**Kick-off: push-up chamberstick**

Our gift and homeware customers want a traditional candle holder that they can carry through the house and that doesn't waste the end of the candle. We will make a push-up chamberstick: a dished holder with a carrying handle, in which the candle is pushed up by hand as it burns. It sells as a mid-priced gift. Cost matters, but so does the look.

Plan for 20,000 a year. Processes and suppliers are open.

**Candle**
- It must take the standard 7/8 inch taper (22.2 mm), up to 250 mm long and 70 g. European candles of 21 to 22 mm should fit too.
- Feed it up by at least 30 mm, and bring the stub out far enough to pick off.
- One push raises it, with no more than 8 N. It then stays at whatever height it is left, with no steps, under 150 g (twice a new candle, to allow for jolts). This applies to a waxy holder and to a freshly washed one.
- A 100 N shove at the top of the travel must do no harm.

**Carrying and standing**
- It is carried in one hand, between finger and thumb. The handle bears 20 N downward wherever the thumb presses.
- With a new candle it stands on a 15 degree slope.
- Wax running down the candle ends up on the holder, also when the holder is tilted by 15 degrees.

**Size and mass**
- At most 165 mm long over everything, 140 mm across and 120 mm tall.
- At most 250 g empty.

**Use and care**
- Indoors. Someone will let a candle burn right down, and nothing may come apart when they do.
- It is washed in hot water, which must run out again. Old wax must be removable from the mechanism at home.

# The design

**What the candle and the hand ask**

A 250 mm candle needs a deep, close socket, yet its last 30 mm must come out of that socket. So the socket's floor has to move. The hand that moves it pushes from outside the column, well off the candle's axis, so the floor must neither jam nor sink back. Wax gets everywhere, and the friction changes with it.

**Lifting from the side**

A push rod from below would hang 30 mm under the holder when the candle is down. The base would need legs of that height, and a hand would have to reach under a lit candle. A screw lift with a 3 mm lead takes ten turns for 30 mm, not one push. I choose a knob in an upright slot in the stem, joined to a piston in the bore.

The stem is drawn brass tube, 24 mm outside with a 0.8 mm wall. Its own bore of 22.4 mm suits the 22.2 mm taper without machining. The slot is 4 mm wide with end centres 33 mm apart. The knob's 3.8 mm shank travels 33 + 4 - 3.8 = 33.2 mm, and the slot's ends are the stops. At the top the piston's rim is 0.2 mm below the socket's mouth. At the bottom the socket is 33.4 mm deep.

At the top of the travel a tall candle would stand free and, when lit, could topple off. So the tube goes on 18 mm above the mouth, turned to a 0.4 mm wall that lets the lip pass, and a 16 mm wide cut straight across it leaves two prongs. They stand as wide as the bore, since a squeeze would add to the force of lifting and stop the slider on its way in. Finger and thumb reach the stub through the gaps. A new candle on a 15 degree slope puts 0.69 x 0.27 x 125 = 23 N·mm on a prong, about 8 MPa, which even brass softened by brazing bears.

**A slider long enough not to jam**

The finger pushes 21.5 mm from the axis. If the 7 mm deep piston were the only guide, each end would press on the bore with 21.5/7 = 3.1 times the push, and the slider would lock at a friction coefficient of 1/(2 x 3.1) = 0.16. Dry metal gives about 0.3. So a sleeve hangs under the piston and stretches the guide to 45 mm. The side force falls to 0.48 of the push, far from locking.

**A brake without steps**

Notches would hold well, but only in steps. A clamping knob needs a second action. Plain friction meets the wish for any height, so the sleeve is also the brake. It is 0.5 mm hard stainless strip with two fingers that rub the bore opposite the slot. Each is formed 1.2 mm wider than it sits and presses with about 5 N, an estimate still to be tested. The sleeve's corners beside the slot press back about as hard, so some 20 N acts on the bore. That gives 2 N of drag in a waxed bore (0.1) and 6 N in a dry one (0.3). Holding 150 g and the slider's 23 g or so takes 1.7 N.

**Knob and thread**

Half a millimetre of strip can't hold a thread, so a brass bush is riveted into a hexagonal hole in it. The knob's M3 thread engages over 4.5 mm, and its shoulder tightens in the bush. The collar therefore stays 0.3 mm off the stem and never clamps it.

In a 100 N shove against the upper stop, the stem's outside is 9.5 mm from the ball's centre. That puts 950 N·mm on the 3.8 mm shank, or 950/5.4 = 176 MPa, which half-hard free-cutting brass rod bears, as it yields at about 310 MPa. The same moment goes on past the knob's 2.3 mm thread relief and through the bush into the thin strip, and that I can't settle by a simple sum.

**Pan and lip: where the wax goes**

A pressed lip, 49 mm across, catches the first wax at the stem's top. What spills over falls about 93 mm to the level of the pan's rim. Tilted by 15 degrees, it lands 24.5 + 93 x 0.27 = 50 mm from the axis. The pan's rim is at 63.5 mm.

A cast pan only 2 mm thick would weigh at least 63.5² x 3.14 x 2 x 0.0085 = 215 g. With 46 g of stem it breaks the mass limit. Pressed 0.8 mm brass weighs less than half as much, and its dome and sloping wall stiffen it. A well in the dome takes the stem. The well's floor is a ledge for wax that creeps down the bore, and its 12 mm hole lets water out. A silicone plug, which bears some 200 °C, snaps into the hole from below and catches what drips from the slider. For washing, finger and thumb pull it out by its 15 mm head.

**Handle**

The hand must resist tipping, so the forefinger goes through an 18 mm ring and the thumb presses on a pad above it. Ring, pad and neck differ too much in thickness for one strip pressing, so the handle is cast in one piece. Its cross foot lies under the pan's wall on two rivets 17.3 mm apart, which stop it swivelling. The rim is turned up locally to let the neck past.

**Making 20,000 a year**

- Pan, lip and piston are pressed from C260 sheet. Press tools pay at this volume, and spinning could not form the pan's local kick. No wall is undercut, and holes are pierced after drawing.
- The stem is sawn from tube, turned and slotted, and its prongs are milled over a mandrel with a 14 mm cutter. The slot's ends are as round as its own 4 mm cutter.
- The spring is blanked and formed on a multi-slide, with inside bend radii of four thicknesses.
- Bush and knob are turned from rod, C260 for the riveted bush and C360 for the knob.
- The handle is gravity die cast in CC754S, parted in the ring's plane, with 3 degrees of draft. Its hollow seat is machined, since the dies can't form it.
- The drain plug is moulded in silicone, soft enough to spring out of the mould at its groove.
- Cold-worked brass is stress-relieved against cracking.

Only the rivets are bought: two of 2.5 x 7 mm for the handle and one of 2.5 x 5 mm for the piston.

**Order of assembly**

1. Rivet the handle to the polished pan, heads inside.
2. Silver-braze the lip to the stem, since a flame may reach it, and polish the two. Soft-solder the stem into the well, about 90 mm lower.
3. Rivet the piston to the spring's lid and the bush into its spine.
4. Wax the bore and push the slider down from the top, between the prongs. The fingers' sloping lower edges close them as they enter, and the gaps' rounded floors lead their tips into the mouth. This entry is to be tested.
5. Screw the knob in through the slot. Check the drag of every holder.
6. Press the plug into the drain hole from below.

**Check against the brief**

- **Candle fit:** met for 22.2 mm in the 22.4 mm bore as drawn. A bore 0.2 mm too small would leave no play, so the tube's lower limit has to be set before release. A 21 mm candle fits, but has 1.4 mm of play and, with the slider down, can lean by 2 degrees towards a gap between the prongs.
- **Feed and stub:** feed met, 33.2 mm. A square-ended stub comes up level with the mouth to 0.2 mm, between the prongs. A tapered end sits up to 5 mm lower, in the piston's cup. Picking out either through the gaps is to be tested.
- **Lifting with 8 N:** met in a dry bore with the spring as designed, at 6 N of drag + 0.9 N of weight = 6.9 N. The push's tilting moment, 6.9 x 21.5 = 148 N·mm, adds no friction, since the fingers' 9 N or so across the bore, 23 mm above the sleeve's foot, hold 207 N·mm. With the bore 0.2 mm off and the fingers 2 degrees off, I estimate up to 28 N on the bore. Lifting then takes 28 x 0.3 + 0.9 = 9.3 N, which the drag check must catch. Missed in a degreased one (0.45), at about 10 N, until it is waxed again. Not shown where melted wax has set round the piston: its grip has to be measured, and the piston's fit changed if the push passes 8 N.
- **Holding 150 g:** met by the sums, with the spring as designed, down to a friction coefficient of 0.085. Missed in molten wax below that, though a 70 g candle holds down to about 0.046. The same errors the other way leave an estimated 12 N on the bore, which in wax (0.1) holds a 70 g candle but not 150 g. Hence the drag check. No plain friction brake covers both ends. One that the push on the knob releases could, with more parts to make and keep free of wax: do you want it, or may the holder fall short at these two ends? The model has only the plain brake; the other's grip on the bore and the push that frees it would have to be worked out.
- **100 N shove:** not shown. If the knob's thread relief took the whole moment, it would see 950/1.2 = 790 MPa and fail. So the shank needs a closer fit in the bush, or the knob a thicker thread and shank, and the strip round the bush must be worked out. Then all three are to be tested.
- **Handle, 20 N:** pressed at the pad's inner end, it puts 20 x 12.5 = 250 N·mm on the neck, about 42 MPa, so the casting, with a proof stress of about 120 MPa, meets it. The pan's thin wall at the rivets is to be tested.
- **One-handed carrying:** not shown for most men's hands. A man's forefinger is about 20 mm wide at its middle joint, so only its tip enters the 18 mm ring. Whether that carries the holder steadily is to be tested; if not, the ring must grow.
- **15 degree slope:** met. With the holder's mass taken at half its height, the centre of gravity is at most 102 mm up, even if the new candle is counted as fully raised, where only the prongs hold it. The pan stands on a 49 mm radius, less 7 mm for the handle's pull, so it tips at 22 degrees or more. A lit candle pushed up that far could topple off a bare mouth, so the prongs go on guiding its lowest 18 mm. There a 22.2 mm candle can lean by about 1 degree and a 21 mm one by about 6, and their hold on the 21 mm candle is to be tested.
- **Wax:** met for drips off the lip. With the slider down, the top 10 mm of the slot lies open beside the candle, and a drop from the middle of the slider would fall through an open drain hole, so the plug is there to catch it. Closing the slot would take a slider and stem 10 mm longer, which with the prongs makes 129 mm of height and breaks the limit, so the leak stays open. Tilted by 15 degrees, it lands 12 + 65 x 0.27 = 30 mm from the axis, in the pan, but some may reach the knob: would you allow 9 mm more height to close it? Both paths are to be tested.
- **Size:** met, about 148 mm long, 127 mm across and 119 mm tall to the prongs' tips, which leaves 1 mm of height to spare.
- **Mass:** met, about 205 g.
- **Burning down:** the lip's silver braze melts only above 600 °C, far hotter than a candle makes a brass lip. The foot is worst off with the slider down, when the flame ends some 53 mm above its solder. If the solder nears its melting point, about 220 °C, the foot must be brazed too. The temperature at the soft-soldered foot and the drain plug, and that of the thin prongs beside the flame, are to be tested.
- **Washing:** met, with the drain plug taken out first. Water drains through the well, and runs out of the pan and the piston's cup when the holder is turned over. The knob unscrews, and a pencil through the hole pushes the slider out.
- **Cost:** not costed.

design.py (build123d, millimetres) builds the pieces and their assembly, and ends with product, the parts list, where each made piece names the folder of its shop programs. Its other words: bodies: what moves as one, the first standing still; joins: how the copies of a body hold; joints: a tree, each at 0 in the pose drawn; holds_by: the pair that keeps a setting, or hand, or load; flexible: thin and springy; stops: copies that meet at the end of a range; order: each copy with the way it comes from, and how far; show: about six seconds of the product at work; set: formed after fitting; carries: the load of its use; yearly: how many are made in a year; spec: the ratings, loads, sizes and flows of such a product.

FILE: design.py
"""Brass push-up chamberstick: a knob in the slotted stem lifts a spring-braked piston under the candle."""
from math import cos, radians, sin, sqrt, tan

from build123d import *


SHEET = 0.8  # pan, lip and piston

# Stem, from its foot
STEM_D, STEM_L = 24, 91.5  # length to the lip's shoulder
BORE = 22.4  # the drawn tube's own; socket for the standard 7/8 inch (22.2) taper candle
STEM_CHAMFER = 0.6  # clears the well's corner
SPIGOT_D, SEAM = 23.2, 0.1  # the spigot centres the lip; play on diameter for braze and solder
PRONG_L, PRONG_CORNER = 18, 2  # the spigot goes on above the mouth as two prongs, which guide a raised candle
GAP_W, GAP_CORNER = 16, 7  # between the prongs, in line with the slot; the round floor leads the spring's fingers in
SLOT_W, SLOT_FROM, SLOT_TO = 4, 34, 67  # centres of the slot's ends
GROOVE_W, GROOVE_DEPTH = 0.7, 0.2
GROOVES = (27.5, 32, 67, 71.5)
SLOT_BEARING = -107  # degrees round the pan's axis

# Pan; corners are those of the sheet's middle line, as radius, height and bend radius
PAN_D = 127
WELL_Z, DRAIN_D = 8.5, 12  # the stem stands in a well in the dome; its floor catches drips, its hole lets wash water out
WELL_BEND = 1.2  # restruck; it rounds the dome's top beside the stem
WELL_R = (STEM_D + SEAM + SHEET) / 2
DOME = [(WELL_R, WELL_Z - SHEET / 2, WELL_BEND), (WELL_R, 14, WELL_BEND), (20.5, 9.3, 20), (29.5, SHEET / 2, 8)]
FLOOR_R, WALL_ANGLE, WALL_L, PAN_BEND = 51, 55, 12.5, 3
RIM_ANGLE = 16
KICK_ANGLE, KICK_SPAN = 22, 20  # the rim is turned up over the handle's neck
HANDLE_BEARING = 116.5

# Lip
LIP_D, LIP_H = 49, 6
BOWL = [(12.4, SHEET / 2, 2), (18.5, 2.5, 15), (22.4, LIP_H - SHEET / 2, 2)]

# Handle, about the middle of its ring
RING_AT = Vector(67.5, 0, 28.5)
RING_D, RING_HOLE, RING_W, RING_EDGE, RING_BLEND = 24, 18, 4.4, 0.7, 2
DRAFT, HOLE_DRAFT, RIDGE_R = 3, 5, 3  # the dies part in the ring's plane and leave a faint ridge on the pad
# Outlines that grow from the ring; corners as outward, up and radius
NECK = [(-4.5, -8, 0), (-3.5, -15.3, 1.5), (-8.7, -18.8, 3), (-14.5, -27, 0.9), (-3, -20.3, 8), (0.3, -14.5, 8), (7, -9, 0)]  # lower half
SPUR = [(6, -8, 0), (20, -12, 1.4), (10, -2, 0)]
GUSSET = [(-5, 10, 0), (-13, 8.5, 1.1), (-11, -3, 0)]  # carries the thumb pad
PAD_AT, PAD_TILT = (-7, 0, 10), 14
PAD_L, PAD_W, PAD_CORNER, PAD_T = 15.5, 14, 5.5, 3.8
PAD_CROWN_R, PAD_BELLY_R, PAD_EDGE = 50, 21, 1
FOOT_T, FOOT_END, FOOT_CORNER, FOOT_EDGE, FOOT_STOCK = 2.5, 7.5, 3.5, 0.8, 0.3  # cross foot under the pan's wall
RIVET_HEAD, RIVET_H = 4.4, 1.5
RIVET_D, RIVET_HOLE = 2.5, 2.7
RIVET_UP = 8
RIVET_SPREAD = 18  # degrees apart

# Knob, from the back of its collar
BALL_D, BALL_AT = 8.8, 9.2
WAIST_D, COVE_R = 5, 2.5  # behind the ball
COLLAR_D, COLLAR_T, COLLAR_GAP = 9.6, 1, 0.3  # gap to the stem
SHANK_D, SHANK_L = 3.8, 6.5  # runs in the slot and seats in the bush
THREAD_D, PITCH, THREAD_L, RELIEF_D, RELIEF_L = 3, 0.5, 5.5, 2.3, 1  # M3

# Piston: an upright cup that fills the bore, scrapes it and holds the last melt
PISTON_D, PISTON_L, PISTON_BEND = BORE - 0.3, 7, 1.6
PISTON_Z = 18  # its underside above the knob's axis, so that its rim rises level with the mouth

# Friction spring: a split sleeve under the piston; heights from the knob's axis
SLEEVE_D, STRIP, STRIP_BEND, RUN = BORE - 0.5, 0.5, 2, 1  # RUN is the straight after each bend
CORNER_ANGLE = 40  # the flat spine takes the bush, and its two round corners ride on the bore
SKIRT, NOTCH_W = 8.5, 6  # behind the slot the spine is notched up to here
WING_ANGLE, WING_ENDS = 127, (-20, -1.5, 6)  # a lower and an upper pair of wings guide it
FINGER_ANGLE, FINGER_CURL, FINGER_PROUD = 115, 45, 0.13  # a pair of fingers between them rub the bore on curled tips
FINGER_SLIT, FINGER_RAMP = 1, 10  # their lower edges rise, which leads them into the mouth
FINGER_FREE = 8.5  # degrees more open when free: 1.2 mm and 5 N a tip, 20 N in all on the bore, so 2 N of drag waxed and 6 dry
LID_W, LID_GAP, LID_RELIEF = 8, 0.1, 3  # the spine's end folds over the wings and carries the piston

# Thread bush, from its shoulder
BUSH_D, BUSH_L, BUSH_SPIGOT, BUSH_ROLL, BUSH_ROLL_T = 8, 9, 5.5, 7, 0.5
BUSH_BORE, BUSH_HEX = SHANK_D + 0.1, BUSH_SPIGOT + 0.1  # seat for the shank; the spine's hole across its flats

# Drain plug, from the top of the well's floor, which sits in its groove
PLUG_D, PLUG_L = 15, 5  # head under the floor, for finger and thumb
PLUG_NECK = DRAIN_D - 0.1
PLUG_LIP_D, PLUG_TIP_D, PLUG_LIP_L = 13, 10, 2  # the soft cone that snaps through the hole

# Sizes and places that follow from these
LEAN = tan(radians(DRAFT))
STROKE = SLOT_TO - SLOT_FROM + SLOT_W - SHANK_D
KNOB_Z = WELL_Z + SLOT_TO + (SLOT_W - SHANK_D) / 2  # at the upper stop
COLLAR_X = STEM_D / 2 + COLLAR_GAP
COVE_AT = Vector(WAIST_D / 2 + COVE_R, BALL_AT - sqrt((BALL_D / 2 + COVE_R) ** 2 - (WAIST_D / 2 + COVE_R) ** 2))
BEND_R, WING_R = STRIP_BEND + STRIP / 2, (SLEEVE_D - STRIP) / 2  # of the strip's middle line
CORNER_AT = Vector(WING_R - BEND_R, -RUN).rotate(Axis.Z, CORNER_ANGLE)
SPINE_X = CORNER_AT.X + BEND_R
WING_TOP = PISTON_Z - STRIP - LID_GAP
SPINE_TOP = WING_TOP - LID_RELIEF
WINGS = (WING_ENDS[:2], (WING_ENDS[2], WING_TOP))
FINGER = (WING_ENDS[1] + FINGER_SLIT, WING_ENDS[2] - FINGER_SLIT)
BUSH_X = SPINE_X - STRIP / 2
BUSH_SEAT = COLLAR_X - SHANK_L - BUSH_X
HANDLE_GRIP, PISTON_GRIP = SHEET + FOOT_T, SHEET + STRIP
RIM_W = (PAN_D / 2 - FLOOR_R - WALL_L * cos(radians(WALL_ANGLE))) / cos(radians(RIM_ANGLE))
UP_WALL = Vector(1, 0, 0).rotate(Axis.Y, -WALL_ANGLE)
INWARD = UP_WALL.rotate(Axis.Y, -90)
WALL = Plane(Vector(FLOOR_R, 0, SHEET / 2) + UP_WALL * RIVET_UP + INWARD * SHEET / 2, x_dir=UP_WALL, z_dir=INWARD)
RIVETS = [Rot(Z=side * RIVET_SPREAD / 2) * WALL.location for side in (1, -1)]
SEAT = Plane(WALL.origin - INWARD * SHEET - RING_AT, x_dir=UP_WALL, z_dir=INWARD)  # middle of the foot's hollow face
SEAT_R = (SEAT.origin.X + RING_AT.X) / sin(radians(WALL_ANGLE))
RIVET_PITCH = (RIVETS[0].position - RIVETS[1].position).length
TO_HANDLE = Rot(Z=HANDLE_BEARING)
SLIDER = Pos(Z=KNOB_Z) * Rot(Z=SLOT_BEARING)
OUT = Vector(1, 0, 0).rotate(Axis.Z, SLOT_BEARING)


def sheet_section(corners, end):
    """Radial section of a pressing, from inside its centre hole through the corners to the rim."""
    with BuildSketch() as section:
        with BuildLine():
            FilletPolyline((DRAIN_D / 4, corners[0][1]), *[c[:2] for c in corners], end, radius=[c[2] for c in corners])
        trace(line_width=SHEET)
    return Plane.XZ * section.face()


def pan_section(bearing, stock):
    """The pan's section at a bearing from the handle."""
    kick = KICK_ANGLE * cos(radians(180 * bearing / KICK_SPAN)) ** 4
    knee = Vector(FLOOR_R, SHEET / 2) + Vector(WALL_L, 0).rotate(Axis.Z, WALL_ANGLE)
    slope = Vector(1, 0).rotate(Axis.Z, RIM_ANGLE + kick)
    edge = knee + slope * (RIM_W + stock)
    corners = [*DOME, (FLOOR_R, SHEET / 2, PAN_BEND), (knee.X, knee.Y, PAN_BEND)]
    trimmed = sheet_section(corners, edge + slope).split(Plane.YZ.offset(edge.X), Keep.BOTTOM)
    return trimmed.rotate(Axis.Z, bearing)


def pan_dish(stock=0):
    """The pan before it is pierced; stock widens its rim."""
    with BuildPart() as dish:
        revolve(pan_section(KICK_SPAN / 2, stock), Axis.Z, 360 - KICK_SPAN)
        loft([pan_section(KICK_SPAN * k / 12, stock) for k in range(-6, 7)])
    return dish.part


def make_pan():
    with BuildPart() as pan:
        add(pan_dish())
        Hole(DRAIN_D / 2)
        with Locations(*RIVETS):
            Hole(RIVET_HOLE / 2, 2 * SHEET)
    return pan.part


def lip_dish(stock=0):
    """The lip before it is pierced; stock widens its rim."""
    with BuildPart() as dish:
        revolve(sheet_section(BOWL, (LIP_D / 2 + stock, BOWL[-1][1])), Axis.Z)
    return dish.part


def make_lip():
    with BuildPart() as lip:
        add(lip_dish())
        Hole((SPIGOT_D + SEAM) / 2)
    return lip.part


def make_stem():
    with BuildPart() as stem:
        with BuildSketch(Plane.XZ) as section:
            Rectangle(STEM_D / 2, STEM_L, align=Align.MIN)
            chamfer(section.vertices().group_by(Axis.Y)[0].sort_by(Axis.X)[-1], STEM_CHAMFER)
            with Locations((0, STEM_L)):
                Rectangle(SPIGOT_D / 2, SHEET + PRONG_L + 1, align=Align.MIN)  # the gaps' cut trims the last 1 mm
            with Locations(*[(STEM_D / 2, z) for z in GROOVES]):
                Rectangle(2 * GROOVE_DEPTH, GROOVE_W, mode=Mode.SUBTRACT)
        revolve(axis=Axis.Z)
        Hole(BORE / 2)
        with BuildSketch(Plane.YZ):
            with Locations((0, (SLOT_FROM + SLOT_TO) / 2)):
                SlotCenterToCenter(SLOT_TO - SLOT_FROM, SLOT_W, rotation=90)
        extrude(amount=STEM_D, mode=Mode.SUBTRACT)
        mouth, tip = STEM_L + SHEET, STEM_L + SHEET + PRONG_L
        with BuildSketch(Plane.YZ):
            with BuildLine():
                FilletPolyline((-STEM_D, tip), (-GAP_W / 2, tip), (-GAP_W / 2, mouth), (GAP_W / 2, mouth), (GAP_W / 2, tip), (STEM_D, tip),
                               radius=[PRONG_CORNER, GAP_CORNER, GAP_CORNER, PRONG_CORNER])
                Polyline((STEM_D, tip), (0, tip + STEM_D), (-STEM_D, tip))
            make_face()
        extrude(amount=STEM_D, both=True, mode=Mode.SUBTRACT)
    return stem.part


def piston_form(inset, stock=0):
    """The solid shape of the cup, inset from its outside."""
    with BuildPart() as form:
        with BuildSketch(Plane.XY.offset(inset)):
            Circle(PISTON_D / 2 - inset)
        extrude(amount=PISTON_L + stock - inset)
        fillet(form.edges().group_by(Axis.Z)[0], PISTON_BEND + SHEET - inset)
    return form.part


def make_piston():
    with BuildPart() as piston:
        add(piston_form(0))
        add(piston_form(SHEET), mode=Mode.SUBTRACT)
        Hole(RIVET_HOLE / 2)
    return piston.part


def sleeve_lines():
    """Middle lines of half the sleeve in plan: spine with its corner, wing and finger."""
    with BuildLine() as spine:
        flat = Line((SPINE_X, 0), (SPINE_X, CORNER_AT.Y))
        corner = JernArc(flat @ 1, flat % 1, BEND_R, CORNER_ANGLE)
        root = PolarLine(corner @ 1, RUN, direction=corner % 1)
    with BuildLine() as wing:
        arm = JernArc(root @ 1, root % 1, WING_R, WING_ANGLE)
        PolarLine(arm @ 1, RUN, direction=arm % 1)
    with BuildLine() as finger:
        arm = JernArc(root @ 1, root % 1, WING_R + FINGER_PROUD, FINGER_ANGLE)
        run = PolarLine(arm @ 1, RUN, direction=arm % 1)
        curl = JernArc(run @ 1, run % 1, BEND_R, FINGER_CURL)
        PolarLine(curl @ 1, RUN, direction=curl % 1)
    return spine.wire(), wing.wire(), finger.wire()


def make_friction_spring():
    """A spine with two pairs of wings and a pair of fingers; its upper end is the lid, which lands on the wings under load."""
    spine, wing, finger = sleeve_lines()
    with BuildPart() as spring:
        with BuildSketch(Plane.XY.offset(FINGER[0])):
            trace(finger, STRIP)
        extrude(amount=FINGER[1] - FINGER[0], dir=(0, 0, 1))
        split(bisect_by=Plane(finger @ 0 + (0, 0, FINGER[0]), z_dir=Vector(0, 0, 1).rotate(Axis.Y, FINGER_RAMP)))
        for line, (low, high) in ((spine, (WING_ENDS[0], SPINE_TOP)), (wing, WINGS[0]), (wing, WINGS[1])):
            with BuildSketch(Plane.XY.offset(low)):
                trace(line, STRIP)
            extrude(amount=high - low, dir=(0, 0, 1))
        mirror(about=Plane.XZ)
        with BuildSketch(Plane.XZ):
            with BuildLine():
                FilletPolyline((SPINE_X, SPINE_TOP), (SPINE_X, PISTON_Z - STRIP / 2), (0, PISTON_Z - STRIP / 2), radius=BEND_R)
            trace(line_width=STRIP)
        extrude(amount=LID_W / 2, both=True)
        with BuildSketch(Plane.XY.offset(PISTON_Z)):
            Circle(SLEEVE_D / 2)
            Rectangle(SLEEVE_D, LID_W, align=(Align.MAX, Align.CENTER), mode=Mode.INTERSECT)
        extrude(amount=-STRIP)
        Hole(RIVET_HOLE / 2)
        with BuildSketch(Plane.YZ):
            RegularPolygon(BUSH_HEX / 2, 6, major_radius=False, rotation=90)
            with Locations((0, -SKIRT)):
                RectangleRounded(NOTCH_W, SLEEVE_D, STRIP, align=(Align.CENTER, Align.MAX))
        extrude(amount=SLEEVE_D, mode=Mode.SUBTRACT)
    return spring.part


def bush_body(spigot):
    """The bush before it is riveted, with a spigot of that length."""
    with BuildPart() as body:
        with BuildSketch():
            Circle(BUSH_D / 2)
        extrude(amount=-BUSH_L)
        with BuildSketch():
            Circle(BUSH_SPIGOT / 2)
        extrude(amount=spigot)
        with Locations((0, 0, spigot)):
            CounterBoreHole(THREAD_D / 2, BUSH_BORE / 2, spigot - BUSH_SEAT)
    return body.part


def make_thread_bush():
    """Riveted on a piloted punch, which keeps the seat to size and swells the spigot into the spine's hexagon."""
    with BuildPart() as bush:
        add(bush_body(STRIP))
        with BuildSketch():
            RegularPolygon(BUSH_HEX / 2, 6, major_radius=False)
            Circle(BUSH_BORE / 2, mode=Mode.SUBTRACT)
        extrude(amount=STRIP)
        with BuildSketch(Plane.XY.offset(STRIP)):
            Circle(BUSH_ROLL / 2)
            Circle(BUSH_BORE / 2, mode=Mode.SUBTRACT)
        extrude(amount=BUSH_ROLL_T)
    return bush.part


def knob_outline():
    """Half section of the knob, radius and height: shank, collar, cove and ball."""
    tip, chamfer_l = -SHANK_L - THREAD_L, (THREAD_D - RELIEF_D) / 2
    blend = COVE_AT + (Vector(0, BALL_AT) - COVE_AT).normalized() * COVE_R
    with BuildLine() as outline:
        Polyline((0, tip), (RELIEF_D / 2, tip), (THREAD_D / 2, tip + chamfer_l), (THREAD_D / 2, -SHANK_L - RELIEF_L),
                 (RELIEF_D / 2, -SHANK_L - RELIEF_L), (RELIEF_D / 2, -SHANK_L), (SHANK_D / 2, -SHANK_L),
                 (SHANK_D / 2, 0), (COLLAR_D / 2, 0), (COLLAR_D / 2, COLLAR_T))
        flare = PointArcTangentLine((COLLAR_D / 2, COLLAR_T), CenterArc(COVE_AT, COVE_R, 0, 360, mode=Mode.PRIVATE))
        RadiusArc(flare @ 1, blend, COVE_R)
        ThreePointArc(blend, (BALL_D / 2, BALL_AT), (0, BALL_AT + BALL_D / 2))
        Line((0, BALL_AT + BALL_D / 2), (0, tip))
    return outline.wire()


def make_knob():
    with BuildPart() as knob:
        with BuildSketch(Plane.XZ):
            make_face(knob_outline().edges())
        revolve(axis=Axis.Z)
    return knob.part


def crown(radius):
    """A disc below the origin; its top is a faint ridge, which keeps the draft right up to the parting."""
    x, y = radius * sin(radians(DRAFT)), radius * (cos(radians(DRAFT)) - 1)
    with BuildSketch() as disc:
        with BuildLine():
            FilletPolyline((-x, y), (0, y + x * LEAN), (x, y), radius=RIDGE_R)
            ThreePointArc((x, y), (0, -2 * radius), (-x, y))
        make_face()
    return disc.sketch


def drafted_plan(waist, reach, corner):
    """A round-cornered outline that narrows from its waist on the parting to both sides."""
    end = waist - reach * LEAN
    with BuildSketch() as plan:
        with BuildLine():
            FilletPolyline((waist, 0), (end, reach), (-end, reach), (-waist, 0), (-end, -reach), (end, -reach),
                           radius=2 * [RIDGE_R, corner, corner], close=True)
        make_face()
    return plan.sketch


def rim_edges(plate):
    """The upper and lower edges of a plate's upright sides."""
    sides = plate.faces().filter_by(lambda face: abs(face.normal_at().Z) < 0.01)
    return sides.edges() - plate.edges().filter_by(Axis.Z)


def thumb_pad():
    """A round-cornered plate, crowned above and bellied below, so that it leaves the dies."""
    with BuildPart() as pad:
        with BuildSketch(Plane.YZ):
            add(Pos(Y=PAD_T / 2) * crown(PAD_CROWN_R))
            add(Location((0, -PAD_T / 2), 180) * crown(PAD_BELLY_R), mode=Mode.INTERSECT)
        extrude(amount=PAD_L, both=True)
        with BuildSketch():
            add(drafted_plan(PAD_L / 2, PAD_W / 2, PAD_CORNER))
        extrude(amount=PAD_T, both=True, mode=Mode.INTERSECT)
        fillet(rim_edges(pad.part), PAD_EDGE)
    return pad.part


def foot_casting():
    """The foot with stock on its face, whose hollow the dies can't form."""
    reach = (RIVET_PITCH + FOOT_END) / 2
    face = SEAT_R - sqrt(SEAT_R**2 - reach**2) + FOOT_STOCK
    with BuildPart() as foot:
        with BuildSketch():
            add(drafted_plan(FOOT_END / 2 + reach * LEAN, reach, FOOT_CORNER))
        extrude(amount=FOOT_END, both=True)
        with BuildSketch(Plane.YZ):
            add(Location((0, -FOOT_T), 180) * crown(SEAT_R + FOOT_T))
        extrude(amount=FOOT_END, both=True, mode=Mode.INTERSECT)
        fillet(rim_edges(foot.part).filter_by_position(Axis.Z, -FOOT_END, 0), FOOT_EDGE)
        for side in (1, -1):
            split(bisect_by=Plane((0, side * reach, face), z_dir=(0, side * LEAN, 1)), keep=Keep.BOTTOM)
    return SEAT * foot.part


def handle_casting():
    """Ring with neck, spur and gusset, the thumb pad and the foot, as they leave the dies."""
    with BuildPart() as handle:
        with BuildSketch(Plane.XZ) as outline:
            Circle(RING_D / 2)
            for corners in (NECK, SPUR, GUSSET):
                with BuildLine():
                    FilletPolyline([c[:2] for c in corners], radius=[c[2] for c in corners], close=True)
                make_face()
            fillet([v for v in outline.vertices() if Vector(v).length < RING_D / 2 + 0.01], RING_BLEND)
        extrude(amount=RING_W / 2, taper=DRAFT, both=True)
        with BuildSketch(Plane.XY):
            mouth = RING_HOLE / 2 + RING_W / 2 * tan(radians(HOLE_DRAFT))
            Polygon((0, -RING_W / 2), (mouth, -RING_W / 2), (RING_HOLE / 2, 0), (mouth, RING_W / 2), (0, RING_W / 2), align=None)
        revolve(axis=Axis.Y, mode=Mode.SUBTRACT)
        fillet(handle.faces().filter_by(Plane.XZ).edges(), RING_EDGE)
        with Locations(Location(PAD_AT, (0, -PAD_TILT, 0))):
            add(thumb_pad())
        add(foot_casting())
    return handle.part


def make_handle():
    with BuildPart() as handle:
        add(handle_casting())
        with Locations(SEAT.offset(SEAT_R)):  # hollowed to the pan's wall
            Cylinder(SEAT_R, 1.5 * FOOT_END, rotation=(0, 90, 0), mode=Mode.SUBTRACT)
        with Locations(*[Pos(-RING_AT) * place for place in RIVETS]):
            Hole(RIVET_HOLE / 2, 2 * FOOT_T)
    return handle.part


def make_rivet(grip):
    with BuildPart() as rivet:
        with BuildSketch(Plane.XZ):
            with BuildLine():
                head_r = (RIVET_HEAD**2 / 4 + RIVET_H**2) / (2 * RIVET_H)
                head = RadiusArc((0, RIVET_H), (RIVET_HEAD / 2, 0), head_r)
                tail = RadiusArc((RIVET_HEAD / 2, -grip), (0, -grip - RIVET_H), head_r)
                Polyline(head @ 1, (RIVET_D / 2, 0), (RIVET_D / 2, -grip), tail @ 0)
                Line(tail @ 1, head @ 0)
            make_face()
        revolve(axis=Axis.Z)
    return rivet.part

def make_drain_plug():
    """Pressed in from below; it catches the slider's drips and comes out for washing."""
    with BuildPart() as plug:
        with BuildSketch(Plane.XZ):
            Polygon((0, -SHEET - PLUG_L), (PLUG_D / 2, -SHEET - PLUG_L), (PLUG_D / 2, -SHEET), (PLUG_NECK / 2, -SHEET),
                    (PLUG_NECK / 2, 0), (PLUG_LIP_D / 2, 0), (PLUG_TIP_D / 2, PLUG_LIP_L), (0, PLUG_LIP_L), align=None)
        revolve(axis=Axis.Z)
    return plug.part


if __name__ == "__main__":
    rivet = make_rivet(HANDLE_GRIP)
    assembly = Compound(children=[
        TO_HANDLE * make_pan(),  # Pan-1
        TO_HANDLE * Pos(RING_AT) * make_handle(),  # Handle-1
        *[TO_HANDLE * place * rivet for place in RIVETS],  # Rivet
        Location((0, 0, WELL_Z), SLOT_BEARING) * make_stem(),  # Stem-1
        Pos(Z=WELL_Z + STEM_L) * make_lip(),  # Lip-1
        SLIDER * Pos(Z=PISTON_Z) * make_piston(),  # Piston-1
        SLIDER * Pos(Z=PISTON_Z + SHEET) * make_rivet(PISTON_GRIP),  # Piston rivet-1
        SLIDER * make_friction_spring(),  # Friction spring-1
        SLIDER * Location((BUSH_X, 0, 0), (0, 90, 0)) * make_thread_bush(),  # Thread bush-1
        SLIDER * Location((COLLAR_X, 0, 0), (0, 90, 0)) * make_knob(),  # Knob-1
        Pos(Z=WELL_Z) * make_drain_plug(),  # Drain plug-1
    ])

product = {
    "name": "Push-up chamberstick",
    "yearly": 20000,
    "pieces": {
        "Pan": {"folder": "pan", "material": "brass C260", "finish": "polished brass"},
        "Handle": {"folder": "handle", "material": "brass CC754S", "finish": "polished brass"},
        # Rivets are named as set, by their grip; they are bought 7 and 5 long, which leaves a tail of 1.5 d for the second head
        "Rivet": {"bought": f"RIVET {RIVET_D}x{HANDLE_GRIP}", "material": "brass C260", "finish": "polished brass"},
        "Piston rivet": {"bought": f"RIVET {RIVET_D}x{PISTON_GRIP}", "material": "brass C260", "finish": "brass"},
        "Stem": {"folder": "stem", "material": "brass C260", "finish": "polished brass"},
        "Lip": {"folder": "lip", "material": "brass C260", "finish": "polished brass"},
        "Piston": {"folder": "piston", "material": "brass C260", "finish": "brass"},
        "Friction spring": {"folder": "friction_spring", "material": "stainless spring steel 301", "finish": "stainless steel", "flexible": True},
        "Thread bush": {"folder": "thread_bush", "material": "brass C260", "finish": "brass", "set": True,
                        "threads": [{"male": False, "d": THREAD_D, "pitch": PITCH, "from": [0, 0, BUSH_SEAT], "to": [0, 0, -BUSH_L]}]},
        "Knob": {"folder": "knob", "material": "brass C360", "finish": "polished brass",
                 "threads": [{"male": True, "d": THREAD_D, "pitch": PITCH, "from": [0, 0, -SHANK_L - RELIEF_L], "to": [0, 0, -SHANK_L - THREAD_L]}]},
        "Drain plug": {"folder": "drain_plug", "material": "silicone rubber", "finish": "black silicone rubber", "flexible": True},
    },
    "bodies": {"holder": ["Pan-1"], "slider": ["Piston-1", "Piston rivet-1", "Friction spring-1", "Thread bush-1", "Knob-1"]},
    "joins": [
        ["Stem-1", "Pan-1", "solder"],  # soft solder all round the well, far below the flame
        ["Stem-1", "Lip-1", "solder"],  # silver braze by torch, since a flame may burn down to it
        ["Thread bush-1", "Friction spring-1", "stake"],
    ],
    "joints": [{"name": "lift", "type": "slide", "on": "holder", "moves": "slider", "at": [0, 0, KNOB_Z], "axis": [0, 0, 1],
                "range": [-STROKE, 0], "holds_by": ["Friction spring-1", "Stem-1"]}],

    "stops": [{"joint": "lift", "at": end, "between": ["Knob-1", "Stem-1"]} for end in (-STROKE, 0)],
    "order": [
        {"put": ["Pan-1"]},
        {"put": ["Handle-1"], "from": -INWARD.rotate(Axis.Z, HANDLE_BEARING), "travel": 30},
        *[{"put": [f"Rivet-{n}"], "from": Plane(TO_HANDLE * place).z_dir, "travel": 15} for n, place in enumerate(RIVETS, 1)],
        {"group": "column", "steps": [{"put": ["Stem-1"]}, {"put": ["Lip-1"], "from": [0, 0, 1], "travel": 25}]},
        {"put": ["@column"], "from": [0, 0, 1], "travel": 20},
        {"group": "slider", "steps": [
            {"put": ["Friction spring-1"]},
            {"put": ["Piston-1"], "from": [0, 0, 1], "travel": 15},
            {"put": ["Piston rivet-1"], "from": [0, 0, 1], "travel": 15},
            {"put": ["Thread bush-1"], "path": [-OUT * 4, [0, 0, -30]]},
        ]},
        {"put": ["@slider"], "from": [0, 0, 1], "travel": 70},  # between the prongs into the waxed bore
        {"put": ["Knob-1"], "from": OUT, "travel": 20},  # tight on its shoulder; it unscrews to free the slider for cleaning
        {"put": ["Drain plug-1"], "from": [0, 0, -1], "travel": 15},  # its soft cone snaps through the hole
    ],
    "carries": [{"on": ["Piston-1"], "newtons": 1.5}],  # 150 g, twice a full candle
    "spec": {"size": [PAN_D, None, WELL_Z + STEM_L + SHEET + PRONG_L], "grams": 205,
             "loads": [{"on": "Handle-1", "newtons": 20, "way": [0, 0, -1], "at": (RING_AT + PAD_AT).rotate(Axis.Z, HANDLE_BEARING)},
                       {"on": "Knob-1", "newtons": 100, "way": [0, 0, 1], "at": OUT * (COLLAR_X + BALL_AT) + (0, 0, KNOB_Z)}]},  # a thumb, against the stop
    "show": [{"move": {"lift": -STROKE}, "seconds": 2}, {"move": {"lift": -STROKE / 2}, "seconds": 2}, {"move": {"lift": 0}, "seconds": 2}],
}
